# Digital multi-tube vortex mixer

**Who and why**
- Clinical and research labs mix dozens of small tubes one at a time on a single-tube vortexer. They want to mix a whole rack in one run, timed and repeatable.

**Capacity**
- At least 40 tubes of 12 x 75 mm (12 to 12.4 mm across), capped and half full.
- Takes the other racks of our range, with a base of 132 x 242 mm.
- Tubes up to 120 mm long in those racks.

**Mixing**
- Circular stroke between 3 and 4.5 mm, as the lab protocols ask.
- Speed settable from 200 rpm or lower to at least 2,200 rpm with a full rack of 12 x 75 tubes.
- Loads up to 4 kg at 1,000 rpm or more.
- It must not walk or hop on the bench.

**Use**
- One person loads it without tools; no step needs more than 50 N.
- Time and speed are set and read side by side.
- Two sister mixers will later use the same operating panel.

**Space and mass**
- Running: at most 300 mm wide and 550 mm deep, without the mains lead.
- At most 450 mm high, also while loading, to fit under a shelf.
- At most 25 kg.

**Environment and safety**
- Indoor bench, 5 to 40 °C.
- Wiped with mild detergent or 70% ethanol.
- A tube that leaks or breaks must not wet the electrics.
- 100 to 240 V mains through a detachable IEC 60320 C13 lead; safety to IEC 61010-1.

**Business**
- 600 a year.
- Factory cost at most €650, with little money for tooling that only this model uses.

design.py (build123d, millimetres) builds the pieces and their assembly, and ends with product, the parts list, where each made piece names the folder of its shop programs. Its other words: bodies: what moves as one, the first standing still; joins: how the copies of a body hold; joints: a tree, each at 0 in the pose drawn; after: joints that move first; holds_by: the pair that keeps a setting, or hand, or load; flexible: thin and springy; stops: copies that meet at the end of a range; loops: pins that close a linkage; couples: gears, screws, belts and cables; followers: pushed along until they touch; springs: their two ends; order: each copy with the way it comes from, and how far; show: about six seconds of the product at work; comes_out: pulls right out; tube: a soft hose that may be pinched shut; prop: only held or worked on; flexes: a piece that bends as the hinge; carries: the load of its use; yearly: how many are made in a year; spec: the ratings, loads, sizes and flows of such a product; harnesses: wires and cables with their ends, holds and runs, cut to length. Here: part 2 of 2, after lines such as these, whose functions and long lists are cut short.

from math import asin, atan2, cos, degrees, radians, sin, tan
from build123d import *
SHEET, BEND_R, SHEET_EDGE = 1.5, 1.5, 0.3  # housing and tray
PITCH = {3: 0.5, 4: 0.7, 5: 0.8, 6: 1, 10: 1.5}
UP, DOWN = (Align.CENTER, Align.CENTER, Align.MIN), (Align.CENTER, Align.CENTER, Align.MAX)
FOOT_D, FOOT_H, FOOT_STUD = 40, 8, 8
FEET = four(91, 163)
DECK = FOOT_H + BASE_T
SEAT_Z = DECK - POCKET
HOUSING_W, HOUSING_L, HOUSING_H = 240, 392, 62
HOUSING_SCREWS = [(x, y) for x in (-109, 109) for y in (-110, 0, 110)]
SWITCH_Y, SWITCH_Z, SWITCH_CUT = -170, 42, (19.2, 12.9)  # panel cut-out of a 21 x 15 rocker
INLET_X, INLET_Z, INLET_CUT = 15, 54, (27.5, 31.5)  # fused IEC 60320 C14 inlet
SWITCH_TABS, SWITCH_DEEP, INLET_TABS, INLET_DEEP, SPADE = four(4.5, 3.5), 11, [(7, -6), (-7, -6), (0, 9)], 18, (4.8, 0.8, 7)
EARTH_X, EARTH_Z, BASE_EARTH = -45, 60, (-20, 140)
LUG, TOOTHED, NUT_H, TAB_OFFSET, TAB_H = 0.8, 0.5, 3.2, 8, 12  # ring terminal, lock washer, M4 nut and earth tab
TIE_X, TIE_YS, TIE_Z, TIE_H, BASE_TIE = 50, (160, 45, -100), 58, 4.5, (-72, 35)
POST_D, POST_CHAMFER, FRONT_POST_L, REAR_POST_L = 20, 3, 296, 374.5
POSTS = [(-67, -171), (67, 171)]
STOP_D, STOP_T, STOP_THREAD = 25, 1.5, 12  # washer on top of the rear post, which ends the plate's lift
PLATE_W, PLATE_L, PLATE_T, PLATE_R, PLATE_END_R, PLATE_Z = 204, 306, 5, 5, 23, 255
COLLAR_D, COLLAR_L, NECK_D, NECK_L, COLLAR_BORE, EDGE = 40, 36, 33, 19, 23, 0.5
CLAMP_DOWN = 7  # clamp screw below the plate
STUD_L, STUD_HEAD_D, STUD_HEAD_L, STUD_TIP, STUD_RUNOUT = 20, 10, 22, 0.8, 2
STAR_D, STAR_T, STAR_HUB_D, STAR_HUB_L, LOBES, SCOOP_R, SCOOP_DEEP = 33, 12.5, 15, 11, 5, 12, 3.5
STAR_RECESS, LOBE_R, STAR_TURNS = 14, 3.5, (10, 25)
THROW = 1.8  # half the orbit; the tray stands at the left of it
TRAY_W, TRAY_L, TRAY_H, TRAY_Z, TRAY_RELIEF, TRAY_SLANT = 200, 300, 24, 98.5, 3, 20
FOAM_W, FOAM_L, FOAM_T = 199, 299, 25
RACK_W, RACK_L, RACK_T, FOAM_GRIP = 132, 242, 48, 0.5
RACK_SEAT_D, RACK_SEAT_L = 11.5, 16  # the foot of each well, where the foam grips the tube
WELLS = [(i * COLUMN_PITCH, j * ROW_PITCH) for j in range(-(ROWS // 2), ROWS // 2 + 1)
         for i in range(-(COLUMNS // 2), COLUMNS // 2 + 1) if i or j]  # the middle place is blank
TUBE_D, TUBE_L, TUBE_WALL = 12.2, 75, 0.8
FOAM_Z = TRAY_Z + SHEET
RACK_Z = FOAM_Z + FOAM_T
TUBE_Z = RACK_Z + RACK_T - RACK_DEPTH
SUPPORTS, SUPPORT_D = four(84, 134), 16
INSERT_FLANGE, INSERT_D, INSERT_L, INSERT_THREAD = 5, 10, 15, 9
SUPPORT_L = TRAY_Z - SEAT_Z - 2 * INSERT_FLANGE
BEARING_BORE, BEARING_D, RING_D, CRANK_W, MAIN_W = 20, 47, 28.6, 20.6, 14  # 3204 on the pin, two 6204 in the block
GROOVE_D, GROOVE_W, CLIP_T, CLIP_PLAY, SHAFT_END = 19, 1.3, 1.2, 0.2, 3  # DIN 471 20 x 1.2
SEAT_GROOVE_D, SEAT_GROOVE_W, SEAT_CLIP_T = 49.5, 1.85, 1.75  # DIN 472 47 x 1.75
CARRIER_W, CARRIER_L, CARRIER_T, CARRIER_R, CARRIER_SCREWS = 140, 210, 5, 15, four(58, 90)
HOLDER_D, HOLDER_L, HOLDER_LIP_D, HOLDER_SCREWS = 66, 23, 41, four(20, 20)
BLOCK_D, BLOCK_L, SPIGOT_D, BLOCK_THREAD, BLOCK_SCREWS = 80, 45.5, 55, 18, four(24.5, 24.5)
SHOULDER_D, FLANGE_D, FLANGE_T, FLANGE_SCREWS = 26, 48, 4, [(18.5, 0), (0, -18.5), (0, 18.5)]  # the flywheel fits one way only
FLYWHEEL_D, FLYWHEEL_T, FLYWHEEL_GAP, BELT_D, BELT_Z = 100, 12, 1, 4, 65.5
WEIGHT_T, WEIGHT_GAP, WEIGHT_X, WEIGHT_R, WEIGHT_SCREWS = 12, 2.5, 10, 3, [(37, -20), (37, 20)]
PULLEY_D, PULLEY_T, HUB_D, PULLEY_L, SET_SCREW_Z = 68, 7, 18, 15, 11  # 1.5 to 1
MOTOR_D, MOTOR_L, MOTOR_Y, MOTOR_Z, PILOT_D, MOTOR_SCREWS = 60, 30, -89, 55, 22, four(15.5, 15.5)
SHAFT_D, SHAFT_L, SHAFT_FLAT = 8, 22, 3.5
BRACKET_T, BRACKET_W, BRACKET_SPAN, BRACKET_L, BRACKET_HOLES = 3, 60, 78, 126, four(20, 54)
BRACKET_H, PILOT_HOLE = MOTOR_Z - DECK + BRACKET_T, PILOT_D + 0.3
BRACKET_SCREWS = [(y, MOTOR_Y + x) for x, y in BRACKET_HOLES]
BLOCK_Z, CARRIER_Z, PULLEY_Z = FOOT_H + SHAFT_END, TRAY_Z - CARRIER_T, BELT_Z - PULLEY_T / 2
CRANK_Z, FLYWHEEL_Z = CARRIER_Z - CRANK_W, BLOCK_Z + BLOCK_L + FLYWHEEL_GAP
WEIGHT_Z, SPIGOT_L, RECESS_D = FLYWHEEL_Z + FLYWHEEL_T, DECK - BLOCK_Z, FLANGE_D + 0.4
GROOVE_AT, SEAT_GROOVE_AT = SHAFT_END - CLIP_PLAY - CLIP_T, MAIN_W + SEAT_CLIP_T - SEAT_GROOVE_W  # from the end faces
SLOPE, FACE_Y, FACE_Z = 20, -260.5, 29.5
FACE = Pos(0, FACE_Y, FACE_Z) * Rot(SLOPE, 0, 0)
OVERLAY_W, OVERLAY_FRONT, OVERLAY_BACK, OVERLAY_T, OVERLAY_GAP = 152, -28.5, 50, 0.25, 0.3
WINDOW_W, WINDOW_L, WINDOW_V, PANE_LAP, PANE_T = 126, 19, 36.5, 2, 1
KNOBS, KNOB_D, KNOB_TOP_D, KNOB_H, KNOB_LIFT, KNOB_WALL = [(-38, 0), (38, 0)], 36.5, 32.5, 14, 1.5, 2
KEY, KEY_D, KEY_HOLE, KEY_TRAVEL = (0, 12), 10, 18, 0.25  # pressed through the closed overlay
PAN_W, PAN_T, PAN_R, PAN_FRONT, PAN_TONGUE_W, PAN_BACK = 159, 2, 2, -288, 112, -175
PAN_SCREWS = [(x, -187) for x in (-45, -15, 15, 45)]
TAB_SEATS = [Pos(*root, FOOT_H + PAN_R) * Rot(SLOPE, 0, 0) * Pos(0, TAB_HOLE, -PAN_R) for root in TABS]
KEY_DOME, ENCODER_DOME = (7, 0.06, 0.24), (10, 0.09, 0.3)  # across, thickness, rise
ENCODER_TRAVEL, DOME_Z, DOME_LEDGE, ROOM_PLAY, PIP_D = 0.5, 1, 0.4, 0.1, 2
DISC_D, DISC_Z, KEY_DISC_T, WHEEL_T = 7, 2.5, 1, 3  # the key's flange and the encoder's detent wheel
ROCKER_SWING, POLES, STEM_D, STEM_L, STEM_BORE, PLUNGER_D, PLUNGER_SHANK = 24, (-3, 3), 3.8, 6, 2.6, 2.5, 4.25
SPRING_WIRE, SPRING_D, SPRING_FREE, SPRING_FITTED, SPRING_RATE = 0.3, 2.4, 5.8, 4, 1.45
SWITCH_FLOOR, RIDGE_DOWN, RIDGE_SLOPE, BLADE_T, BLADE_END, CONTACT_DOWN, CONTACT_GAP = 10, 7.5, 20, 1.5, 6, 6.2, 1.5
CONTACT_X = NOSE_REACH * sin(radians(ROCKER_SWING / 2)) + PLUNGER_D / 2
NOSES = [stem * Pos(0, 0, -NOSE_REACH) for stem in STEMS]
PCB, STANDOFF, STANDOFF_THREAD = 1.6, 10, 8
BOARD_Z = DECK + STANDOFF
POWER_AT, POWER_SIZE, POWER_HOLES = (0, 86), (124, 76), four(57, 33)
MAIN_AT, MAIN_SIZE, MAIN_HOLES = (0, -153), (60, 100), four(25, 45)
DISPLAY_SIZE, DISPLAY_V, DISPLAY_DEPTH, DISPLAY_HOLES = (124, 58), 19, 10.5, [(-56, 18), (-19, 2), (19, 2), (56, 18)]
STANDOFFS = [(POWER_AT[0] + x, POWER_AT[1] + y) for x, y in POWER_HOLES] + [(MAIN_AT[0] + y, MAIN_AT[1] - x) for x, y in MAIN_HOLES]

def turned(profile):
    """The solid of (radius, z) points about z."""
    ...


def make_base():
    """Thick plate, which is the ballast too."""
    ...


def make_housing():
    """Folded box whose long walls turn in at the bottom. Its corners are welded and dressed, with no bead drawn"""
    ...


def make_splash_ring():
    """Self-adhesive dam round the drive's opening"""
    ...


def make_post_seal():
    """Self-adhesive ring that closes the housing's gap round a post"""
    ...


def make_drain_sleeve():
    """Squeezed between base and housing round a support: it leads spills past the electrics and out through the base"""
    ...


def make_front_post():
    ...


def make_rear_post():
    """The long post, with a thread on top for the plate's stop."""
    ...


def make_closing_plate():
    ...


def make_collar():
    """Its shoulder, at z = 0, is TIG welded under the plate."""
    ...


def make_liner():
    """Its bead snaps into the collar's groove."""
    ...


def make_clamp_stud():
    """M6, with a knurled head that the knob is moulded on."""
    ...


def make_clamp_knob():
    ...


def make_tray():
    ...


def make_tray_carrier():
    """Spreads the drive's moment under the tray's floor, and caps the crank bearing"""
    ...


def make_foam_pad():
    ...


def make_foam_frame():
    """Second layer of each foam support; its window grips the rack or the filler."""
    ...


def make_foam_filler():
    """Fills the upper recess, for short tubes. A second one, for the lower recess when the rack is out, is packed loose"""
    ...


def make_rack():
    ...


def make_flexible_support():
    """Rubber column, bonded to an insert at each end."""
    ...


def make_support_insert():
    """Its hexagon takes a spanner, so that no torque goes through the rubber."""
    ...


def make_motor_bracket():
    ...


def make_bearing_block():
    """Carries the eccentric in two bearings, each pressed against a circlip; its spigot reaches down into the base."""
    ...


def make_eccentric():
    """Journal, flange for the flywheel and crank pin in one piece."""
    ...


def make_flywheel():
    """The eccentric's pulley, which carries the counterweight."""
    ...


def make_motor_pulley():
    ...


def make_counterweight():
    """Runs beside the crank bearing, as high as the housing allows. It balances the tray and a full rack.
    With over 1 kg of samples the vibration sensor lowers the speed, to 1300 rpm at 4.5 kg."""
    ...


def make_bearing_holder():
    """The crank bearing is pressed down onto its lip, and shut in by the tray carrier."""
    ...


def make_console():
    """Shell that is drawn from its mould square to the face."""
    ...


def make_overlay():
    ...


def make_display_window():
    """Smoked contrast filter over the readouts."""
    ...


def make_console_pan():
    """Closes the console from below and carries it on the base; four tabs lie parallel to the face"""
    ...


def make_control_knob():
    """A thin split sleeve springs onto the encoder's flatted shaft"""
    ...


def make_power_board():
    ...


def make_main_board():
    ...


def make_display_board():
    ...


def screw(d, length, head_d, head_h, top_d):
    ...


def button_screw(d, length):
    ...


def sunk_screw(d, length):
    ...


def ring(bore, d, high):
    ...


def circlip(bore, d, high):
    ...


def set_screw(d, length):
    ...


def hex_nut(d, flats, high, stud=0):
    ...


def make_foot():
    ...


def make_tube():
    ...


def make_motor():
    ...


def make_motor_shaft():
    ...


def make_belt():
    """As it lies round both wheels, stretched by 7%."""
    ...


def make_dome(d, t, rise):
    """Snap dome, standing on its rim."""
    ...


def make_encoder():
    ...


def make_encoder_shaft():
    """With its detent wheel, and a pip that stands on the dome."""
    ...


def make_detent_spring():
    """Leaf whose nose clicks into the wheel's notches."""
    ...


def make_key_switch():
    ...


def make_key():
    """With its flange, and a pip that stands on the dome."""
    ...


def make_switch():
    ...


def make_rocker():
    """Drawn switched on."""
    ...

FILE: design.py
def make_rocker_plunger():
    """The moving contact of one pole: it snaps over the blade's ridge, and joins the blade to the fixed contact."""
    with BuildPart() as plunger:
        Sphere(PLUNGER_D / 2)
        Cylinder(PLUNGER_D / 2, PLUNGER_SHANK, align=UP)
    return plunger.part


def make_contact_blade():
    """Stands on the load's spade, with its ridge under the rocker's pivot; its ear stops the plunger at off."""
    on, off = [(x, -RIDGE_DOWN - abs(x) * tan(radians(RIDGE_SLOPE))) for x in (CONTACT_X - CONTACT_GAP, -CONTACT_X)]
    with BuildPart() as blade:
        with BuildSketch(Plane.XZ):
            Polygon((-BLADE_END, -SWITCH_FLOOR), (on[0], -SWITCH_FLOOR), on, (0, -RIDGE_DOWN), off, (-CONTACT_X, -CONTACT_DOWN), (-BLADE_END, -CONTACT_DOWN), align=None)
        extrude(amount=BLADE_T / 2, both=True)
    return blade.part


def make_inlet():
    with BuildPart() as inlet:
        Box(INLET_CUT[0] + 3, INLET_CUT[1] + 3, 2.5, align=UP)
        Box(INLET_CUT[0] - 0.2, INLET_CUT[1] - 0.2, INLET_DEEP, align=DOWN)
        with Locations((0, 0, -SHEET)):
            Box(INLET_CUT[0] + 1, 8, 2, align=DOWN)  # snap wings
        with Locations((0, 5, 2.5)):
            Box(24.5, 16.5, 17.5, align=DOWN, mode=Mode.SUBTRACT)
        with Locations((0, -10, 2.5)):
            Box(22, 8, 1, align=UP)  # fuse drawer
        with Locations((-7, 3, -15), (7, 3, -15), (0, 7, -15)):
            Box(2, 4, 15, align=UP)
        with Locations(*[(*p, -INLET_DEEP) for p in INLET_TABS]):
            Box(*SPADE, align=DOWN)
    return inlet.part


def make_earth_tab():
    with BuildPart() as tab:
        add(ring(4.3, 8, LUG))
        with Locations((-TAB_OFFSET, 0)):
            Box(TAB_OFFSET - 2.4, 6.3, LUG, align=(Align.MIN, Align.CENTER, Align.MIN))
            Box(LUG, 6.3, TAB_H, align=UP)
    return tab.part


def make_tie_mount():
    with BuildPart() as mount:
        Box(19, 19, 1.5, align=UP)
        Box(8, 8, TIE_H, align=UP)
        with Locations((0, 0, 1.5)):
            Box(8, 4, 1.8, align=UP, mode=Mode.SUBTRACT)
    return mount.part


# Places that pieces share
FLIP = Rot(180, 0, 0)
ORBIT = Pos(-THROW, 0)
LEAN = Rot(0, -degrees(atan2(THROW, SUPPORT_L)), 0)
COLLARS = [Pos(*POSTS[0], PLATE_Z) * Rot(0, 0, 180), Pos(*POSTS[1], PLATE_Z)]
CLAMPS = [collar * Pos(POST_D / 2 + STUD_L, 0, -CLAMP_DOWN) * Rot(0, 90, 0) * Rot(0, 0, turn) for collar, turn in zip(COLLARS, STAR_TURNS)]
ON_DISPLAY = FACE * Pos(0, 0, -DISPLAY_DEPTH)
SWITCH = Location(Plane((HOUSING_W / 2, SWITCH_Y, SWITCH_Z), x_dir=(0, 1, 0), z_dir=(1, 0, 0)))
PLUNGERS = [SWITCH * nose for nose in NOSES]
INLET = Location(Plane((INLET_X, HOUSING_L / 2, INLET_Z), x_dir=(-1, 0, 0), z_dir=(0, 1, 0)))
EARTH = Pos(EARTH_X, HOUSING_L / 2, EARTH_Z) * Rot(90, 0, 0)
ON_MOTOR = Pos(0, MOTOR_Y)
MOTOR_SIDE = ON_MOTOR * Pos(0, 1 - MOTOR_D / 2, MOTOR_Z - MOTOR_L / 3)
MAIN_BEARINGS = [Pos(0, 0, BLOCK_Z), Pos(0, 0, BLOCK_Z + BLOCK_L) * FLIP]
EARTH_STACKS = [EARTH * Pos(0, 0, SHEET + k * (TOOTHED + LUG + NUT_H)) for k in (0, 1)]  # the inlet's earth has the first nut to itself
EARTH_TAB = Pos(*BASE_EARTH, DECK + TOOTHED)
WALL_TIES = [Pos(TIE_X, HOUSING_L / 2 - SHEET, TIE_Z) * Rot(90, 0, 0)] + [Pos(HOUSING_W / 2 - SHEET, y, TIE_Z) * Rot(0, -90, 0) * Rot(0, 0, 90) for y in TIE_YS]
TIES = WALL_TIES + [Pos(*BASE_TIE, DECK) * Rot(0, 0, 90), ON_MOTOR * Pos(-BRACKET_SPAN / 2, 0, DECK + BRACKET_H / 2) * Rot(0, -90, 0) * Rot(0, 0, 90)]

if __name__ == "__main__":
    foot, insert, support, liner, collar = make_foot(), make_support_insert(), make_flexible_support(), make_liner(), make_collar()
    pad, frame, tube, stud, star, knob = make_foam_pad(), make_foam_frame(), make_tube(), make_clamp_stud(), make_clamp_knob(), make_control_knob()
    encoder, encoder_shaft, mount, standoff = make_encoder(), make_encoder_shaft(), make_tie_mount(), hex_nut(3, 5.5, STANDOFF, stud=6)
    seal = make_post_seal()
    m4x10, m4x16, m5x8, m5x12 = (button_screw(*size) for size in ((4, 10), (4, 16), (5, 8), (5, 12)))
    sunk_m4x12, sunk_m4x20, sunk_m5x30, sunk_m10x35 = (sunk_screw(*size) for size in ((4, 12), (4, 20), (5, 30), (10, 35)))
    m3x6, tapping, sleeve, shaft_clip = screw(3, 6, 5.6, 2.4, 3.2), screw(2.9, 9.5, 5.5, 2.4, 3.6), make_drain_sleeve(), circlip(GROOVE_D, 23.4, CLIP_T)
    rod, clinch = turned([(0, 0), (2.5, 0), (2.5, -16), (0, -16)]), turned([(2, -0.9), (2.7, -0.9), (2.7, 0), (3.95, 0), (3.95, 2), (2, 2)])
    assembly = Compound(children=[
        Pos(0, 0, FOOT_H) * make_base(),  # Base-1
        *[Pos(*p, FOOT_H) * foot for p in FEET],  # Suction foot
        Pos(0, 0, DECK) * make_housing(),  # Housing-1
        *[Pos(*p, DECK + SHEET) * clinch for p in HOUSING_SCREWS],  # Clinch nut
        *[Pos(*p, FOOT_H) * FLIP * sunk_m4x20 for p in HOUSING_SCREWS],  # Housing screw
        Pos(0, 0, DECK + HOUSING_H) * make_splash_ring(),  # Splash ring-1
        *[Pos(*p, DECK + HOUSING_H) * seal for p in POSTS],  # Post seal
        *[Pos(*p, SEAT_Z) * sleeve for p in SUPPORTS],  # Drain sleeve
        SWITCH * make_switch(),  # Mains switch-1
        SWITCH * make_rocker(),  # Rocker-1
        *[place * make_rocker_plunger() for place in PLUNGERS],  # Rocker plunger
        *[place * Pos(0, 0, PLUNGER_SHANK) * ring(SPRING_D - 2 * SPRING_WIRE, SPRING_D, SPRING_FITTED) for place in PLUNGERS],  # Rocker spring
        *[SWITCH * Pos(0, y) * make_contact_blade() for y in POLES],  # Contact blade
        INLET * make_inlet(),  # Mains inlet-1
        EARTH * turned([(0, 0), (2, 0), (2, 12), (0, 12)]),  # Earth stud-1
        *[place * Pos(0, 0, TOOTHED + LUG) * hex_nut(4, 7, NUT_H) for place in EARTH_STACKS],  # Earth nut
        EARTH_TAB * make_earth_tab(),  # Earth tab-1
        EARTH_TAB * Pos(0, 0, LUG) * m4x10,  # Earth screw-1
        *[place * ring(4.3, 8, TOOTHED) for place in (*EARTH_STACKS, Pos(*BASE_EARTH, DECK))],  # Toothed washer
        *[place * mount for place in TIES],  # Tie mount
        Pos(*POSTS[0], SEAT_Z) * make_front_post(),  # Front post-1
        Pos(*POSTS[1], SEAT_Z) * make_rear_post(),  # Rear post-1
        *[Pos(*p, FOOT_H) * FLIP * sunk_m10x35 for p in POSTS],  # Post screw
        Pos(*POSTS[1], SEAT_Z + REAR_POST_L) * ring(5.3, STOP_D, STOP_T),  # Post stop-1
        Pos(*POSTS[1], SEAT_Z + REAR_POST_L + STOP_T) * m5x12,  # Stop screw-1
        ON_MOTOR * Pos(0, 0, DECK) * Rot(0, 0, 90) * make_motor_bracket(),  # Motor bracket-1
        *[Pos(*p, DECK + BRACKET_T) * m5x12 for p in BRACKET_SCREWS],  # Bracket screw
        ON_MOTOR * Pos(0, 0, MOTOR_Z) * make_motor(),  # Motor-1
        ON_MOTOR * Pos(0, 0, MOTOR_Z) * make_motor_shaft(),  # Motor shaft-1
        *[ON_MOTOR * Pos(*p, MOTOR_Z + BRACKET_T) * m4x10 for p in MOTOR_SCREWS],  # Motor screw
        ON_MOTOR * Pos(0, 0, PULLEY_Z) * make_motor_pulley(),  # Motor pulley-1
        ON_MOTOR * Pos(SHAFT_FLAT + 6, 0, PULLEY_Z + SET_SCREW_Z) * Rot(0, 90, 0) * set_screw(4, 6),  # Set screw-1
        Pos(0, 0, BELT_Z) * make_belt(),  # Belt-1
        Pos(0, 0, BLOCK_Z) * make_bearing_block(),  # Bearing block-1
        *[Pos(*p, FOOT_H) * FLIP * sunk_m5x30 for p in BLOCK_SCREWS],  # Block screw
        *[place * ring(BEARING_BORE, RING_D, MAIN_W) for place in MAIN_BEARINGS],  # Main inner ring
        *[place * ring(RING_D + 0.1, BEARING_D, MAIN_W) for place in MAIN_BEARINGS],  # Main outer ring
        *[place * Pos(0, 0, MAIN_W) * circlip(41, SEAT_GROOVE_D, SEAT_CLIP_T) for place in MAIN_BEARINGS],  # Seat circlip
        Pos(0, 0, FOOT_H) * make_eccentric(),  # Eccentric-1
        Pos(0, 0, FLYWHEEL_Z) * make_flywheel(),  # Flywheel-1
        *[Pos(*p, WEIGHT_Z) * sunk_m4x12 for p in FLANGE_SCREWS],  # Flange screw
        Pos(0, 0, WEIGHT_Z) * make_counterweight(),  # Counterweight-1
        *[Pos(*p, WEIGHT_Z + WEIGHT_T) * sunk_m4x20 for p in WEIGHT_SCREWS],  # Weight screw
        ORBIT * Pos(0, 0, CRANK_Z) * ring(BEARING_BORE, RING_D, CRANK_W),  # Bearing inner ring-1
        ORBIT * Pos(0, 0, CRANK_Z) * ring(RING_D + 0.1, BEARING_D, CRANK_W),  # Bearing outer ring-1
        ORBIT * Pos(0, 0, CARRIER_Z + CLIP_PLAY) * shaft_clip,  # Pin circlip-1
        Pos(0, 0, FOOT_H + GROOVE_AT) * shaft_clip,  # Pin circlip-2
        ORBIT * Pos(0, 0, CARRIER_Z) * make_bearing_holder(),  # Bearing holder-1
        *[Pos(*p, SEAT_Z + 7) * rod for p in SUPPORTS],  # Support stud
        *[Pos(*p, SEAT_Z) * FLIP * insert for p in SUPPORTS],  # Support insert
        *[ORBIT * Pos(*p, TRAY_Z) * insert for p in SUPPORTS],  # Support insert
        *[Pos(x - THROW / 2, y, (SEAT_Z + TRAY_Z) / 2) * LEAN * support for x, y in SUPPORTS],  # Flexible support
        ORBIT * Pos(0, 0, TRAY_Z) * make_tray(),  # Tray-1
        ORBIT * Pos(0, 0, CARRIER_Z) * make_tray_carrier(),  # Tray carrier-1
        *[ORBIT * Pos(*p, CARRIER_Z) * FLIP * clinch for p in CARRIER_SCREWS],  # Clinch nut
        *[ORBIT * Pos(*p, FOAM_Z) * m4x10 for p in CARRIER_SCREWS],  # Carrier screw
        *[ORBIT * Pos(*p, FOAM_Z) * m4x16 for p in HOLDER_SCREWS],  # Holder screw
        *[ORBIT * Pos(*p, FOAM_Z) * m5x8 for p in SUPPORTS],  # Support screw
        ORBIT * Pos(0, 0, FOAM_Z) * pad,  # Foam pad-1
        ORBIT * Pos(0, 0, RACK_Z) * frame,  # Foam frame-1
        ORBIT * Pos(0, 0, RACK_Z) * make_rack(),  # Rack-1
        *[ORBIT * Pos(*p, TUBE_Z) * tube for p in WELLS],  # Tube
        Pos(0, 0, PLATE_Z) * make_closing_plate(),  # Closing plate-1
        *[place * collar for place in COLLARS],  # Collar
        *[place * end * liner for end in (Pos(0, 0, NECK_L), Pos(0, 0, -COLLAR_L) * FLIP) for place in COLLARS],  # Liner
        Pos(0, 0, PLATE_Z - FOAM_T) * pad,  # Foam pad-2
        Pos(0, 0, PLATE_Z - 2 * FOAM_T) * frame,  # Foam frame-2
        Pos(0, 0, PLATE_Z - 2 * FOAM_T) * make_foam_filler(),  # Foam filler-1
        *[place * stud for place in CLAMPS],  # Clamp stud
        *[place * star for place in CLAMPS],  # Clamp knob
        *[Pos(*p, DECK) * standoff for p in STANDOFFS],  # Standoff
        Pos(*POWER_AT, BOARD_Z) * make_power_board(),  # Power board-1
        Pos(*MAIN_AT, BOARD_Z) * Rot(0, 0, -90) * make_main_board(),  # Main board-1
        *[Pos(*p, BOARD_Z + PCB) * m3x6 for p in STANDOFFS],  # Board screw
        FACE * make_console(),  # Console-1
        FACE * Pos(0, WINDOW_V, -OVERLAY_T - PANE_T) * make_display_window(),  # Display window-1
        FACE * Pos(0, 0, -OVERLAY_T) * make_overlay(),  # Overlay-1
        ON_DISPLAY * Pos(0, 0, -PCB) * make_display_board(),  # Display board-1
        *[ON_DISPLAY * Pos(*p) * encoder for p in KNOBS],  # Encoder
        *[ON_DISPLAY * Pos(*p) * encoder_shaft for p in KNOBS],  # Encoder shaft
        *[ON_DISPLAY * Pos(*p, DOME_Z) * make_dome(*ENCODER_DOME) for p in KNOBS],  # Encoder dome
        *[ON_DISPLAY * Pos(*p, DISC_Z) * make_detent_spring() for p in KNOBS],  # Detent spring
        ON_DISPLAY * Pos(*KEY) * make_key_switch(),  # Key switch-1
        ON_DISPLAY * Pos(*KEY) * make_key(),  # Lock key-1
        ON_DISPLAY * Pos(*KEY, DOME_Z) * make_dome(*KEY_DOME),  # Key dome-1
        *[FACE * Pos(*p, KNOB_LIFT) * knob for p in KNOBS],  # Control knob
        *[ON_DISPLAY * Pos(*p, -PCB) * FLIP * tapping for p in DISPLAY_HOLES],  # Console screw
        *[seat * Pos(0, 0, -PAN_T) * FLIP * tapping for seat in TAB_SEATS],  # Console screw
        Location() * make_console_pan(),  # Console pan-1
        *[Pos(*p, FOOT_H - PAN_T) * FLIP * m4x10 for p in PAN_SCREWS],  # Pan screw
    ])


def copies(name, first, last=None):
    """Names of the copies 1 to first, or first to last."""
    return [f"{name}-{k}" for k in (range(first, last + 1) if last else range(1, first + 1))]


def made(name, material, finish, **more):
    return {name: {"folder": name.lower().replace(" ", "_"), "material": material, "finish": finish, **more}}


def thread(male, d, start, end, at=(0, 0)):
    return {"male": male, "d": d, "pitch": PITCH[d], "from": [*at, start], "to": [*at, end]}


def point(place, x=0, y=0, z=0):
    return [round(v, 3) for v in (place * Pos(x, y, z)).position]


def put(names, way=None, travel=30, **more):
    return {"put": [names] if isinstance(names, str) else names, **({"from": way, "travel": travel} if way else {}), **more}


def spades(on, place, deep, out, **tabs):
    pins = {net: point(place, *p, -deep - SPADE[2] / 2) for net, p in tabs.items()}
    return {"on": on, "by": "spade 4.8", "at": [sum(v) / len(pins) for v in zip(*pins.values())], "out": out, "pins": pins}


def tie(k, along, bundle):
    return {"tie": f"Tie mount-{k}", "at": point(TIES[k - 1], z=TIE_H + bundle / 2), "along": along}


def straight(first, second, size, *wires):
    """Wires of (net, colour, amps) from pin 1 onward, to the same pins of the other end."""
    return [[net, f"{first}.{k}", f"{second}.{k}", f"{size} {colour}", amps] for k, (net, colour, amps) in enumerate(wires, 1)]


X, Y, Z, MINUS_X, MINUS_Y, MINUS_Z = [1, 0, 0], [0, 1, 0], [0, 0, 1], [-1, 0, 0], [0, -1, 0], [0, 0, -1]
OUT = [0, -sin(radians(SLOPE)), cos(radians(SLOPE))]  # square to the console's face
IN = [-v for v in OUT]
PAINT, FOAM = "#d3dad9 paint", "#3a3a3c foam"
MOTOR = "brushless DC motor 60 x 30, 24 V 30 W, 4000 rpm, shaft 8 for 70 N radial, with Hall sensors"
CRANK_BEARING, MAIN_BEARING = "double-row angular contact ball bearing 3204-2Z C3, 20 x 47 x 20.6", "ball bearing 6204-2Z C3, 20 x 47 x 14"
ENCODER = "rotary encoder 12 mm with push switch 5 N, 20 detents 12 N mm"
KEY_SWITCH = "key switch 10 x 10 with under-foil cap 10, 3.5 N"
ROCKER = f"rocker switch 21 x 15, two poles, 250 V 6 A, 5 N; springs {SPRING_RATE} N/mm, free length {SPRING_FREE}"
LIFT, LOOSE = 120, 180  # the foam clears the short post by 8, less 4 of droop, and the collar meets the long one's stop; half a turn
UNCLAMPED = {"front clamp": LOOSE, "rear clamp": LOOSE}
PARKED = {**UNCLAMPED, "plate.slide": LIFT, "plate.turn": 90}

LIVE, NEUTRAL, EARTH_WIRE = "0.75 mm2 brown", "0.75 mm2 blue", "0.75 mm2 green-yellow"

HARNESSES = [  # with slack to raise the housing 100 on the posts and unplug it
    {"name": "Mains", "after": "Tie mount-4",
     "ends": {"inlet": spades("Mains inlet-1", INLET, INLET_DEEP, MINUS_Y, L=INLET_TABS[0], N=INLET_TABS[1]),
              "switch": spades("Mains switch-1", SWITCH, SWITCH_DEEP, MINUS_X, **dict(zip(("L_OUT", "L", "N_OUT", "N"), SWITCH_TABS))),
              "power": {"board": "Power board-1", "ref": "J1", "after": "@housing"}},
     "holds": {"t1": tie(1, X, 4), "t2": tie(2, MINUS_Y, 4), "t3": tie(3, MINUS_Y, 5.5), "t4": tie(4, MINUS_Y, 5.5),
               "fork": {"at": [111.5, 75, TIE_Z], "along": MINUS_Y}},
     "runs": [["inlet", 90, [26, 144, 50], [37, 172, 56], "t1", 84, [104, 184, 58], "t2", 87, "fork", 30, "t3", 147, "t4", 140, [112, -150, 60], [95, -170, 68], [72, -172, 58], "switch"],
              {"via": ["fork", 130, [98, 100, 52], [78, 88, 66], "power"], "cover": "sleeve"}],
     "wires": [["L_IN", "inlet.L", "switch.L", LIVE, 0.8], ["N_IN", "inlet.N", "switch.N", NEUTRAL, 0.8],
               ["L", "switch.L_OUT", "power.1", LIVE, 0.8], ["N", "switch.N_OUT", "power.3", NEUTRAL, 0.8]]},
    {"name": "Earth", "after": "Tie mount-4",
     "ends": {"inlet": spades("Mains inlet-1", INLET, INLET_DEEP, MINUS_Y, E=INLET_TABS[2]),
              "stud": {"on": "Earth stud-1", "by": "ring M4", "at": point(EARTH_STACKS[0], z=TOOTHED), "out": X, "row": MINUS_Y}},
     "runs": [["inlet", 95, [2, 148, 68], [-14, 178, 64], "stud"]],
     "wires": [["PE", "inlet.E", "stud.1", EARTH_WIRE]]},
    {"name": "Earth link", "after": "Toothed washer-2",
     "ends": {"base": {"on": "Earth tab-1", "by": "spade 6.3", "at": point(EARTH_TAB, -TAB_OFFSET, 0, TAB_H - 4), "out": Z},
              "stud": {"on": "Earth stud-1", "by": "ring M4", "at": point(EARTH_STACKS[1], z=TOOTHED), "out": MINUS_X, "row": MINUS_Y}},
     "runs": [["base", 150, [-42, 158, 68], [-65, 168, 48], [-86, 178, 52], "stud"]],
     "wires": [["PE", "base.1", "stud.1", EARTH_WIRE]]},
    {"name": "Supply", "after": "Board screw-8",
     "ends": {"power": {"board": "Power board-1", "ref": "J2"}, "main": {"board": "Main board-1", "ref": "J1"}},
     "holds": {"t5": tie(5, MINUS_Y, 4), "t6": tie(6, MINUS_Y, 4)},
     "runs": [["power", 95, [-68, 88, 58], "t5", 132, [-62, -35, 32], "t6", 90, [-46, -145, 62], "main"]],
     "wires": straight("power", "main", "AWG20", ("+24V", "red", 1.5), ("GND", "black", 1.5))},
    {"name": "Motor phases", "after": "Board screw-8",
     "ends": {"motor": {"on": "Motor-1", "by": "lead", "at": point(MOTOR_SIDE, 6), "out": MINUS_Y, "row": X}, "main": {"board": "Main board-1", "ref": "J2"}},
     "runs": [{"via": ["motor", 90, [16, -158, 62], "main"], "cover": "sleeve"}],
     "wires": straight("motor", "main", "AWG20", ("U", "yellow", 1.3), ("V", "red", 1.3), ("W", "black", 1.3))},
    {"name": "Hall sensors", "after": "Board screw-8",
     "ends": {"motor": {"on": "Motor-1", "by": "lead", "at": point(MOTOR_SIDE, -6), "out": MINUS_Y, "row": X}, "main": {"board": "Main board-1", "ref": "J3"}},
     "runs": [{"via": ["motor", 80, [-3, -160, 56], "main"], "cover": "sleeve"}],
     "wires": straight("motor", "main", "AWG26", ("+5V", "red", 0.02), ("GND", "black", 0.02), ("HALL1", "blue", 0.01), ("HALL2", "green", 0.01), ("HALL3", "white", 0.01))},
    {"name": "Console", "after": "Pan screw-4",
     "ends": {"display": {"board": "Display board-1", "ref": "J1", "after": "@display"}, "main": {"board": "Main board-1", "ref": "J4"}},
     "runs": [{"via": ["display", 75, [0, -196, 30], [-4, -189, 45], [-12, -184, 60], "main"], "cover": "sleeve"}],
     "wires": straight("display", "main", "AWG26", ("+5V", "red", 0.2), ("GND", "black", 0.2), ("TO_PANEL", "yellow", 0.01), ("FROM_PANEL", "white", 0.01))},
]

ON_POST = [["Liner-2", "Rear post-1"], ["Liner-4", "Rear post-1"]]
ON_BLADE = [[f"Rocker plunger-{k}", f"Contact blade-{k}"] for k in (1, 2)]
ACTS = [
    {"act": "switch on", "joint": "mains", "from": ROCKER_SWING, "to": 0, "grip": "Rocker-1", "at": point(SWITCH, -6, 0, 2.3), "hold": "Base-1",
     "by": [*copies("Rocker spring", 2), *ON_BLADE], "curve": [[ROCKER_SWING, 4.7], [16, 4.2], [10.5, 0], [8, -1.8], [0, -2.4]], "source": "worked"},
    *[{"act": f"loosen {side} clamp knob", "joint": f"{side} clamp", "from": 0, "to": LOOSE, "grip": f"Clamp knob-{k}", "at": point(CLAMPS[k - 1], STAR_D / 2 - SCOOP_DEEP, 0, STAR_HUB_L + STAR_T / 2),
       "hold": "Closing plate-1", "by": [[f"Clamp stud-{k}", f"{side.title()} post-1"], [f"Clamp stud-{k}", f"Collar-{k}"]],
       "curve": [[0, 800], [10, 300], [25, 10], [LOOSE, 10]], "source": "worked"} for k, side in enumerate(("front", "rear"), 1)],
    {"act": "lift closing plate", "joint": "plate.slide", "from": 0, "to": LIFT, "grip": "Closing plate-1", "at": [0, 0, PLATE_Z + PLATE_T], "hold": "Base-1",
     "by": ON_POST, "curve": [[0, 17], [LIFT, 20]], "source": "worked"},
    {"act": "swing closing plate aside", "joint": "plate.turn", "from": 0, "to": 90, "grip": "Collar-1", "at": point(COLLARS[0], z=-COLLAR_L / 2), "hold": "Base-1",
     "by": ON_POST, "curve": [[0, 0.1], [90, 0.1]], "source": "worked"},
    {"act": "tube from hole", "joint": "tube", "from": 0, "to": 50, "grip": "Tube-1", "at": point(ORBIT, *WELLS[0], TUBE_Z + TUBE_L - 10), "hold": "Rack-1",
     "by": [["Tube-1", "Rack-1"]], "curve": [[0, 1.1], [RACK_SEAT_L - TUBE_D / 3, 0.05], [50, 0.05]], "source": "worked"},
    {"act": "pull rack from its foam", "joint": "rack", "from": 0, "to": 40, "grip": "Rack-1", "at": point(ORBIT, RACK_W / 2, 0, RACK_Z + RACK_T - 10), "hold": "Foam frame-1",
     "by": [["Rack-1", "Foam frame-1"]], "curve": [[0, 38], [FOAM_T, 3], [40, 3]], "source": "worked"},
    *[{"act": f"set {name}", "joint": f"{name}.turn", "from": 0, "to": 36, "grip": f"Control knob-{k}", "at": point(FACE, *p, KNOB_LIFT + KNOB_H / 2), "hold": "Base-1",
       "by": [[f"Detent spring-{k}", f"Encoder shaft-{k}"]], "curve": [[0, 8], [2, 13], [10.5, 0], [16, -7.5], [20, 13], [28.5, 0], [34, -7.5], [36, -5]], "source": "worked"}
      for k, (name, p) in enumerate(zip(("time", "speed"), KNOBS), 1)],
    {"act": "key press: start and stop", "joint": "speed.slide", "from": 0, "to": ENCODER_TRAVEL, "grip": "Control knob-2", "at": point(FACE, *KNOBS[1], KNOB_LIFT + KNOB_H), "hold": "Base-1",
     "by": [["Encoder dome-2", "Encoder-2"]], "curve": [[0, 0.3], [0.14, 5.3], [0.4, 2.4], [ENCODER_TRAVEL, 5.3]], "source": "worked"},
    {"act": "key press: lock the settings", "joint": "lock", "from": 0, "to": KEY_TRAVEL, "grip": "Lock key-1", "at": point(FACE, *KEY, -OVERLAY_T), "hold": "Base-1",
     "by": [["Key dome-1", "Key switch-1"]], "curve": [[0, 0], [0.1, 4], [0.2, 3.2], [KEY_TRAVEL, 4]], "source": "worked"},
]

THREAD_LOCK = [  # medium strength, on what turns or shakes
    (["Set screw-1"], ["Motor pulley-1"]), (copies("Flange screw", 3) + copies("Weight screw", 2), ["Flywheel-1"]), (copies("Block screw", 4), ["Bearing block-1"]),
    (copies("Motor screw", 4), ["Motor-1"]), (copies("Holder screw", 4), ["Bearing holder-1"]),
    (copies("Support stud", 4) + copies("Support screw", 4), copies("Support insert", 8)), (copies("Post screw", 2), ["Front post-1", "Rear post-1"]), (["Stop screw-1"], ["Rear post-1"]),
    (copies("Bracket screw", 4) + copies("Suction foot", 4) + copies("Pan screw", 4) + copies("Standoff", 8), ["Base-1"]),
    (copies("Board screw", 8), copies("Standoff", 8)), (copies("Housing screw", 6) + copies("Carrier screw", 4), copies("Clinch nut", 10))]

product = {
    "name": "Digital multi-tube vortex mixer",
    "yearly": 600,
    "pieces": {
        **made("Base", "mild steel S235", "#7d8088 paint"),
        **made("Housing", "steel DC01", PAINT),
        **made("Splash ring", "rubber EPDM", "black rubber"),
        **made("Post seal", "rubber EPDM", "black rubber"),
        **made("Drain sleeve", "rubber EPDM", "black rubber"),
        **made("Front post", "stainless steel 303", "stainless steel"),
        **made("Rear post", "stainless steel 303", "stainless steel"),
        **made("Closing plate", "aluminium 5052-H32", PAINT),
        **made("Collar", "aluminium 6061-T6", PAINT),
        **made("Liner", "acetal (POM)", "black plastic"),
        **made("Clamp stud", "free-cutting steel 11SMnPb30", "zinc steel", threads=[thread(True, 6, -STUD_L, -STUD_RUNOUT)]),
        **made("Clamp knob", "bakelite", "black plastic"),
        **made("Tray", "stainless steel 304", "stainless steel"),
        **made("Tray carrier", "aluminium 5052-H32", "aluminium"),
        **made("Foam pad", "foam", FOAM),
        **made("Foam frame", "foam", FOAM),
        **made("Foam filler", "foam", FOAM),
        **made("Rack", "foam", "#2a2c32 foam"),
        **made("Flexible support", "rubber NR", "black rubber"),
        **made("Support insert", "free-cutting steel 11SMnPb30", "blackened steel"),
        **made("Motor bracket", "mild steel S235", "zinc steel"),
        **made("Motor pulley", "aluminium 6061-T6", "aluminium"),
        **made("Flywheel", "aluminium 6061-T6", "aluminium"),
        **made("Bearing block", "aluminium 6061-T6", "aluminium"),
        **made("Eccentric", "steel C45", "blackened steel"),
        **made("Counterweight", "mild steel S235", "zinc steel"),
        **made("Bearing holder", "aluminium 6061-T6", "aluminium"),
        **made("Console", "ABS", "#d5dadc plastic"),
        **made("Overlay", "PET", "#dfe9e9 plastic"),
        **made("Display window", "PC", "#0c0c0e plastic"),  # smoked: the lit digits show through
        **made("Console pan", "galvanised steel DX51D", "zinc steel"),
        **made("Control knob", "ABS", "#1f8fdc plastic"),
        **made("Power board", "FR4", "green"),
        **made("Main board", "FR4", "green"),
        **made("Display board", "FR4", "green"),
        "Tube": {"bought": "test tube 12 x 75", "material": "glass", "finish": "clear", "grams": 5, "prop": True},
        "Suction foot": {"bought": "suction foot 40 with M6 stud", "material": "rubber", "finish": "black rubber", "grams": 12, "threads": [thread(True, 6, 0, FOOT_STUD)]},
        "Motor": {"bought": MOTOR, "material": "steel", "finish": "black paint", "grams": 440,
                  "threads": [thread(False, 4, 0, -8, p) for p in MOTOR_SCREWS]},
        "Motor shaft": {"bought": MOTOR, "material": "steel", "finish": "steel", "grams": 18},
        "Belt": {"bought": "endless round belt PU 4 x 405", "material": "rubber PU", "finish": "#2e8b57 rubber", "grams": 6},
        **{name: {"bought": bearing, "material": "steel", "finish": "steel", "grams": grams} for name, bearing, grams in (
            ("Bearing inner ring", CRANK_BEARING, 45), ("Bearing outer ring", CRANK_BEARING, 115), ("Main inner ring", MAIN_BEARING, 30), ("Main outer ring", MAIN_BEARING, 80))},
        "Encoder": {"bought": ENCODER, "finish": "zinc steel", "grams": 3},
        "Encoder shaft": {"bought": ENCODER, "finish": "aluminium", "grams": 2},

        "Key switch": {"bought": KEY_SWITCH, "finish": "black plastic", "grams": 1},
        "Lock key": {"bought": KEY_SWITCH, "finish": "white plastic", "grams": 1},
        "Mains switch": {"bought": ROCKER, "material": "PA6", "finish": "black plastic", "grams": 4},
        "Rocker": {"bought": ROCKER, "material": "PA6", "finish": "black plastic", "grams": 1},
        **{name: {"bought": ROCKER, "material": material, "finish": finish} for name, material, finish in (
            ("Rocker plunger", "brass", "silver"), ("Rocker spring", "spring steel", "steel"), ("Contact blade", "brass", "silver"))},
        **{name: {"bought": unit, "material": "stainless spring steel 301", "finish": "stainless steel", "flexible": True} for name, unit in (
            ("Encoder dome", ENCODER), ("Detent spring", ENCODER), ("Key dome", KEY_SWITCH))},
        "Mains inlet": {"bought": "mains inlet IEC C14 with fuse 5 x 20 T2A 250 V, snap-in", "material": "PA6", "finish": "black plastic", "grams": 15},
        "Tie mount": {"bought": "self-adhesive cable tie mount 19 x 19", "material": "PA6", "finish": "white plastic", "grams": 1},
        "Standoff": {"bought": "hexagon standoff M3 x 10, male and female", "material": "brass", "finish": "brass", "grams": 2,
                     "threads": [thread(True, 3, 0, -6), thread(False, 3, STANDOFF, 2)]},
        "Toothed washer": {"bought": "toothed lock washer DIN 6798 A 4.3", "material": "spring steel", "finish": "zinc steel"},
        "Post stop": {"bought": "penny washer 5.3 x 25 x 1.5", "material": "stainless steel 304", "finish": "stainless steel"},
        "Earth tab": {"bought": "earth tab 6.3 x 0.8, upright, for M4", "material": "brass", "finish": "brass", "grams": 1},
        "Pin circlip": {"bought": "circlip DIN 471 20 x 1.2", "material": "spring steel", "finish": "blackened steel", "flexible": True},
        "Seat circlip": {"bought": "circlip DIN 472 47 x 1.75", "material": "spring steel", "finish": "blackened steel", "flexible": True},
        **{name: {"bought": size} for name, size in {
            "Clinch nut": "CLINCH M4", "Earth stud": "STUD M4x12", "Block screw": "ISO10642 M5x30", "Flange screw": "ISO10642 M4x12",
            "Earth nut": "ISO4032 M4", "Earth screw": "ISO7380 M4x10", "Housing screw": "ISO10642 M4x20", "Post screw": "ISO10642 M10x35",
            "Bracket screw": "ISO7380 M5x12", "Motor screw": "ISO7380 M4x10", "Set screw": "ISO4026 M4x6", "Weight screw": "ISO10642 M4x20",
            "Support stud": "ROD M5x16", "Holder screw": "ISO7380 M4x16", "Carrier screw": "ISO7380 M4x10", "Support screw": "ISO7380 M5x8", "Board screw": "ISO7045 M3x6",
            "Console screw": "TAPPING 2.9x9.5", "Pan screw": "ISO7380 M4x10", "Stop screw": "ISO7380 M5x12"}.items()},
    },
    "bodies": {
        "frame": ["Base-1"],
        "rotor": ["Motor shaft-1", "Motor pulley-1", "Set screw-1"],
        "crank": ["Eccentric-1", "Flywheel-1", *copies("Flange screw", 3), "Counterweight-1", *copies("Weight screw", 2), "Bearing inner ring-1",
                  *copies("Main inner ring", 2), *copies("Pin circlip", 2)],
        "tray": ["Tray-1", "Tray carrier-1", *copies("Clinch nut", 7, 10), *copies("Carrier screw", 4), "Bearing holder-1", "Bearing outer ring-1", *copies("Holder screw", 4),
                 "Foam pad-1", "Foam frame-1"],
        **{f"support {k}": [f"Flexible support-{k}", f"Support insert-{k + 4}", f"Support screw-{k}"] for k in range(1, 5)},
        "rack": ["Rack-1", *copies("Tube", 2, len(WELLS))],
        "tube": ["Tube-1"],
        "plate": ["Closing plate-1", *copies("Collar", 2), *copies("Liner", 4), "Foam pad-2", "Foam frame-2", "Foam filler-1"],
        "front knob": ["Clamp stud-1", "Clamp knob-1"],
        "rear knob": ["Clamp stud-2", "Clamp knob-2"],
        "time knob": ["Encoder shaft-1", "Control knob-1"],
        "speed knob": ["Encoder shaft-2", "Control knob-2"],
        "key": ["Lock key-1"],
        "rocker": ["Rocker-1", *copies("Rocker spring", 2)],
        **{f"plunger {k}": [f"Rocker plunger-{k}"] for k in (1, 2)},
    },
    "joins": [
        *[[nut, "Housing-1", "press"] for nut in copies("Clinch nut", 6) + ["Earth stud-1"]],
        ["Mains switch-1", "Housing-1", "snap"], ["Mains inlet-1", "Housing-1", "snap"],
        *[[nut, "Tray carrier-1", "press"] for nut in copies("Clinch nut", 7, 10)],
        *[[mount, "Housing-1", "glue"] for mount in copies("Tie mount", len(WALL_TIES))], ["Tie mount-5", "Base-1", "glue"], ["Tie mount-6", "Motor bracket-1", "glue"],
        ["Splash ring-1", "Housing-1", "glue"], *[[sleeve, "Base-1", "glue"] for sleeve in copies("Drain sleeve", 4)],
        *[[ring_, "Housing-1", "glue"] for ring_ in copies("Post seal", 2)], ["Post seal-1", "Front post-1", "press"], ["Post seal-2", "Rear post-1", "press"],
        ["Bearing outer ring-1", "Bearing holder-1", "press"],
        *[[f"Flexible support-{k}", f"Support insert-{k + end}", "overmould"] for k in range(1, 5) for end in (0, 4)],
        *[[male, female, "glue"] for males, females in THREAD_LOCK for male, female in zip(males, females * len(males))],
        ["Foam pad-1", "Tray-1", "press"], ["Foam frame-1", "Foam pad-1", "glue"],
        ["Foam pad-2", "Closing plate-1", "glue"], ["Foam frame-2", "Foam pad-2", "glue"], ["Foam filler-1", "Foam frame-2", "press"],
        *[join for k in (1, 2) for join in (
            [f"Collar-{k}", "Closing plate-1", "weld"], [f"Liner-{k}", f"Collar-{k}", "snap"], [f"Liner-{k + 2}", f"Collar-{k}", "snap"],
            [f"Clamp knob-{k}", f"Clamp stud-{k}", "overmould"], [f"Main outer ring-{k}", "Bearing block-1", "press"],
            [f"Main inner ring-{k}", "Eccentric-1", "glue"],  # bearing retainer, against creep under the belt's pull
            [f"Pin circlip-{k}", "Eccentric-1", "snap"], [f"Seat circlip-{k}", "Bearing block-1", "snap"],
            [f"Encoder-{k}", "Display board-1", "solder"], [f"Control knob-{k}", f"Encoder shaft-{k}", "press"])],
        ["Key switch-1", "Display board-1", "solder"], ["Display window-1", "Console-1", "glue"], ["Overlay-1", "Console-1", "glue"],
    ],
    "joints": [
        {"name": "motor", "type": "hinge", "on": "frame", "moves": "rotor", "at": [0, MOTOR_Y, MOTOR_Z], "axis": Z},
        {"name": "spindle", "type": "hinge", "on": "frame", "moves": "crank", "at": [0, 0, BLOCK_Z + BLOCK_L / 2], "axis": Z},
        {"name": "orbit", "type": "hinge", "on": "crank", "moves": "tray", "at": [-THROW, 0, CRANK_Z + CRANK_W / 2], "axis": Z},
        # A column and its screw don't turn: its lean goes round with the tray. The four hold the tray's heading as springs, with a resonance near 700 rpm
        *[{"name": f"sway {k}", "type": "hinge", "on": "frame", "moves": f"support {k}", "at": [*p, SEAT_Z + INSERT_L / 2], "axis": Z, "flexes": f"Flexible support-{k}"}
          for k, p in enumerate(SUPPORTS, 1)],
        *[{"name": f"{side} clamp", "type": "screw", "on": "plate", "moves": f"{side} knob", "at": point(place, z=-STUD_L + 5), "axis": way, "pitch": PITCH[6], "range": [0, 11 * 360], "comes_out": True}
          for side, place, way in zip(("front", "rear"), CLAMPS, (MINUS_X, X))],
        # Both clamps hold the plate. It sinks until it meets whatever is loaded, so lower than drawn on shorter tubes
        {"name": "plate", "type": "turn-slide", "on": "frame", "moves": "plate", "at": [*POSTS[1], PLATE_Z], "axis": Z, "range": {"slide": [0, LIFT]},
         "after": {**UNCLAMPED, "plate.slide": LIFT}, "holds_by": ["Clamp stud-2", "Rear post-1"]},
        {"name": "rack", "type": "slide", "on": "tray", "moves": "rack", "at": [-THROW, 0, RACK_Z], "axis": Z, "range": [0, 40], "comes_out": True, "holds_by": "hand", "after": PARKED},
        {"name": "tube", "type": "slide", "on": "rack", "moves": "tube", "at": point(ORBIT, *WELLS[0], TUBE_Z), "axis": Z, "range": [0, 50], "comes_out": True, "holds_by": "hand", "after": PARKED},
        *[{"name": name, "type": "turn-slide", "on": "frame", "moves": f"{name} knob", "at": point(FACE, *p), "axis": IN, "range": {"slide": [0, ENCODER_TRAVEL]}}
          for name, p in zip(("time", "speed"), KNOBS)],
        {"name": "lock", "type": "slide", "on": "frame", "moves": "key", "at": point(FACE, *KEY), "axis": IN, "range": [0, KEY_TRAVEL]},
        {"name": "mains", "type": "hinge", "on": "frame", "moves": "rocker", "at": point(SWITCH), "axis": Z, "range": [0, ROCKER_SWING], "holds_by": ["Rocker-1", "Mains switch-1"]},
        *[{"name": f"plunger {k}", "type": "slide", "on": "rocker", "moves": f"plunger {k}", "at": point(place, z=PLUNGER_SHANK / 2), "axis": list(place.z_axis.direction), "range": [0, 0.6]}
          for k, place in enumerate(PLUNGERS, 1)],
    ],
    "followers": [{"joint": f"plunger {k}", "between": pair, "toward": -1} for k, pair in enumerate(ON_BLADE, 1)],
    "springs": [{"copy": f"Rocker spring-{k}", "from": ["rocker", point(place, z=PLUNGER_SHANK + SPRING_FITTED)], "to": [f"plunger {k}", point(place, z=PLUNGER_SHANK)]}
                for k, place in enumerate(PLUNGERS, 1)],
    "couples": [{"follows": "spindle", "drive": "motor", "between": ["Flywheel-1", "Motor pulley-1"], "belt": "Belt-1"}],
    "loops": [{"between": [f"support {k}", "tray"], "at": point(ORBIT, *p, TRAY_Z + SHEET / 2), "axis": Z} for k, p in enumerate(SUPPORTS, 1)],
    "stops": [
        {"joint": "front clamp", "at": 0, "between": ["Clamp stud-1", "Front post-1"]},
        {"joint": "rear clamp", "at": 0, "between": ["Clamp stud-2", "Rear post-1"]},
        {"joint": "plate.slide", "at": 0, "between": ["Foam filler-1", "Tube-2"]},
        {"joint": "plate.slide", "at": LIFT, "between": ["Liner-2", "Post stop-1"]},
    ],
    "order": [
        put("Base-1"),
        {"group": "bearing", "steps": [put("Bearing holder-1"), put(["Bearing outer ring-1", "Bearing inner ring-1"], Z)]},
        {"group": "crank", "steps": [
            put("Eccentric-1"), put("Flywheel-1", MINUS_Z, 70), put(copies("Flange screw", 3), Z), put("Counterweight-1", Z), put(copies("Weight screw", 2), Z),
            put("@bearing", Z), put("Pin circlip-1", Z)]},
        {"group": "spindle", "steps": [
            put("Bearing block-1"), *[step for k, way in ((1, MINUS_Z), (2, Z)) for step in (put(f"Seat circlip-{k}", way), put([f"Main outer ring-{k}", f"Main inner ring-{k}"], way))],
            put("@crank", Z, 60), put("Pin circlip-2", MINUS_Z)]},
        put("@spindle", Z), put(copies("Block screw", 4), MINUS_Z, 40),
        {"group": "drive", "steps": [
            put("Motor bracket-1"), put(["Motor-1", "Motor shaft-1"], MINUS_Z, 60), put(copies("Motor screw", 4), Z),
            put("Motor pulley-1", Z), put("Set screw-1", X), put("Tie mount-6", MINUS_X)]},
        put("@drive", Z, 80), put(copies("Bracket screw", 4), Z), put("Belt-1", in_place="wound"),
        put(["Front post-1", "Rear post-1"], Z, 80), put(copies("Post screw", 2), MINUS_Z, 50), put(copies("Suction foot", 4), MINUS_Z),
        *[step for k in range(1, 5) for step in (  # the rubber is moulded onto its inserts, and the clamp knobs onto their studs
            {"group": f"support {k}", "steps": [
                put(f"Flexible support-{k}"), put(f"Support insert-{k}", MINUS_Z), put(f"Support insert-{k + 4}", Z), put(f"Support stud-{k}", MINUS_Z)]},
            put(f"@support {k}", Z, 90))],
        put(copies("Drain sleeve", 4), Z, 90), put("Tie mount-5", Z), put("Toothed washer-3", Z), put("Earth tab-1", Z), put("Earth screw-1", Z),
        put(copies("Standoff", 8), Z), put("Power board-1", path=[[0, 5, 8], [0, 0, 80]]), put("Main board-1", Z, 80), put(copies("Board screw", 8), Z),
        {"group": "display", "steps": [
            put("Display board-1"), *[put([f"Encoder-{k}", f"Encoder shaft-{k}", f"Encoder dome-{k}", f"Detent spring-{k}"], OUT) for k in (1, 2)],
            put(["Key switch-1", "Lock key-1", "Key dome-1"], OUT)]},
        {"group": "console", "steps": [
            put("Console-1"), put("Display window-1", OUT), put("Overlay-1", OUT), put("@display", IN, 60), put(copies("Console screw", 4), IN, 50),
            put("Console pan-1", IN, 40), put(copies("Console screw", 5, 8), IN), put(copies("Control knob", 2), OUT)]},
        put("@console", MINUS_Y, 40), put(copies("Pan screw", 4), MINUS_Z),
        {"group": "housing", "steps": [  # nuts and stud are clinched before the coat
            put("Housing-1"), put(copies("Clinch nut", 3), path=[[0, 0, 5], [30, 0, 0], [0, 0, -30]]), put(copies("Clinch nut", 4, 6), path=[[0, 0, 5], [-30, 0, 0], [0, 0, -30]]), put("Earth stud-1", Y),
            put(["Mains switch-1", "Rocker-1", *copies("Rocker plunger", 2), *copies("Rocker spring", 2), *copies("Contact blade", 2)], X), put("Mains inlet-1", Y, 40),
            put("Splash ring-1", Z), put("Toothed washer-1", MINUS_Y), put("Tie mount-1", MINUS_Y), put(copies("Tie mount", 2, 4), MINUS_X),
            put("Earth nut-1", MINUS_Y), put("Toothed washer-2", MINUS_Y), put("Earth nut-2", MINUS_Y)]},
        put("@housing", Z, 380), put(copies("Housing screw", 6), MINUS_Z), put(copies("Post seal", 2), Z, 320),
        {"group": "carrier", "steps": [put("Tray carrier-1"), put(copies("Clinch nut", 7, 10), MINUS_Z)]},
        put("@carrier", Z, 300), put("Tray-1", Z, 300), put(copies("Holder screw", 4) + copies("Carrier screw", 4) + copies("Support screw", 4), Z),
        put("Foam pad-1", Z, 300), put("Foam frame-1", Z, 300), put("Rack-1", Z, 300), put(copies("Tube", len(WELLS)), Z, 60),
        *[{"group": f"clamp {k}", "steps": [put(f"Clamp stud-{k}"), put(f"Clamp knob-{k}", way)]} for k, way in ((1, MINUS_X), (2, X))],
        {"group": "plate", "steps": [  # welded, then tapped and coated as one, before the liners go in
            put("Closing plate-1"), put(copies("Collar", 2), MINUS_Z), put(copies("Liner", 2), Z), put(copies("Liner", 3, 4), MINUS_Z),
            put("Foam pad-2", MINUS_Z, 50), put("Foam frame-2", MINUS_Z), put("Foam filler-1", MINUS_Z, 40)]},
        put("@plate", Z, 200), put("@clamp 1", MINUS_X), put("@clamp 2", X), put("Post stop-1", Z), put("Stop screw-1", Z),
    ],
    "show": [
        {"light": True, "seconds": 0.3},
        {"move": {"speed.turn": 180}, "seconds": 0.7},
        {"move": {"motor": 4320}, "seconds": 2.5, "steady": True},
        {"move": UNCLAMPED, "seconds": 0.6},
        {"move": {"plate.slide": LIFT}, "seconds": 1},
        {"move": {"plate.turn": 90}, "seconds": 1},
    ],
    "harnesses": HARNESSES,
    "spec": {"size": [245, 490, 400], "grams": 19000, "volts": 230, "watts": 40, "rpm": 2500, "range_c": [5, 40],
             "mates": [["Rack-1", "12x75 hole"]], "wetted": ["Tube-1"], "meets": ["water", "ethanol"], "acts": ACTS,
             "loads": [{"joint": "rear clamp", "newton_metres": 2}, {"on": "Rear post-1", "newtons": 150, "way": X, "at": [*POSTS[1], SEAT_Z + REAR_POST_L]},
                       {"on": "Console-1", "newtons": 100, "way": MINUS_Z, "at": point(FACE)},
                       {"on": "Tray-1", "newtons": 570, "way": MINUS_X, "at": [-THROW, 0, RACK_Z + FOAM_T]},  # the rated load at top speed
                       {"on": "Eccentric-1", "newtons": 800, "way": MINUS_X, "at": [-THROW, 0, CRANK_Z + CRANK_W / 2]}]},
    "carries": [{"on": ["Tray-1"], "newtons": 45}],
}
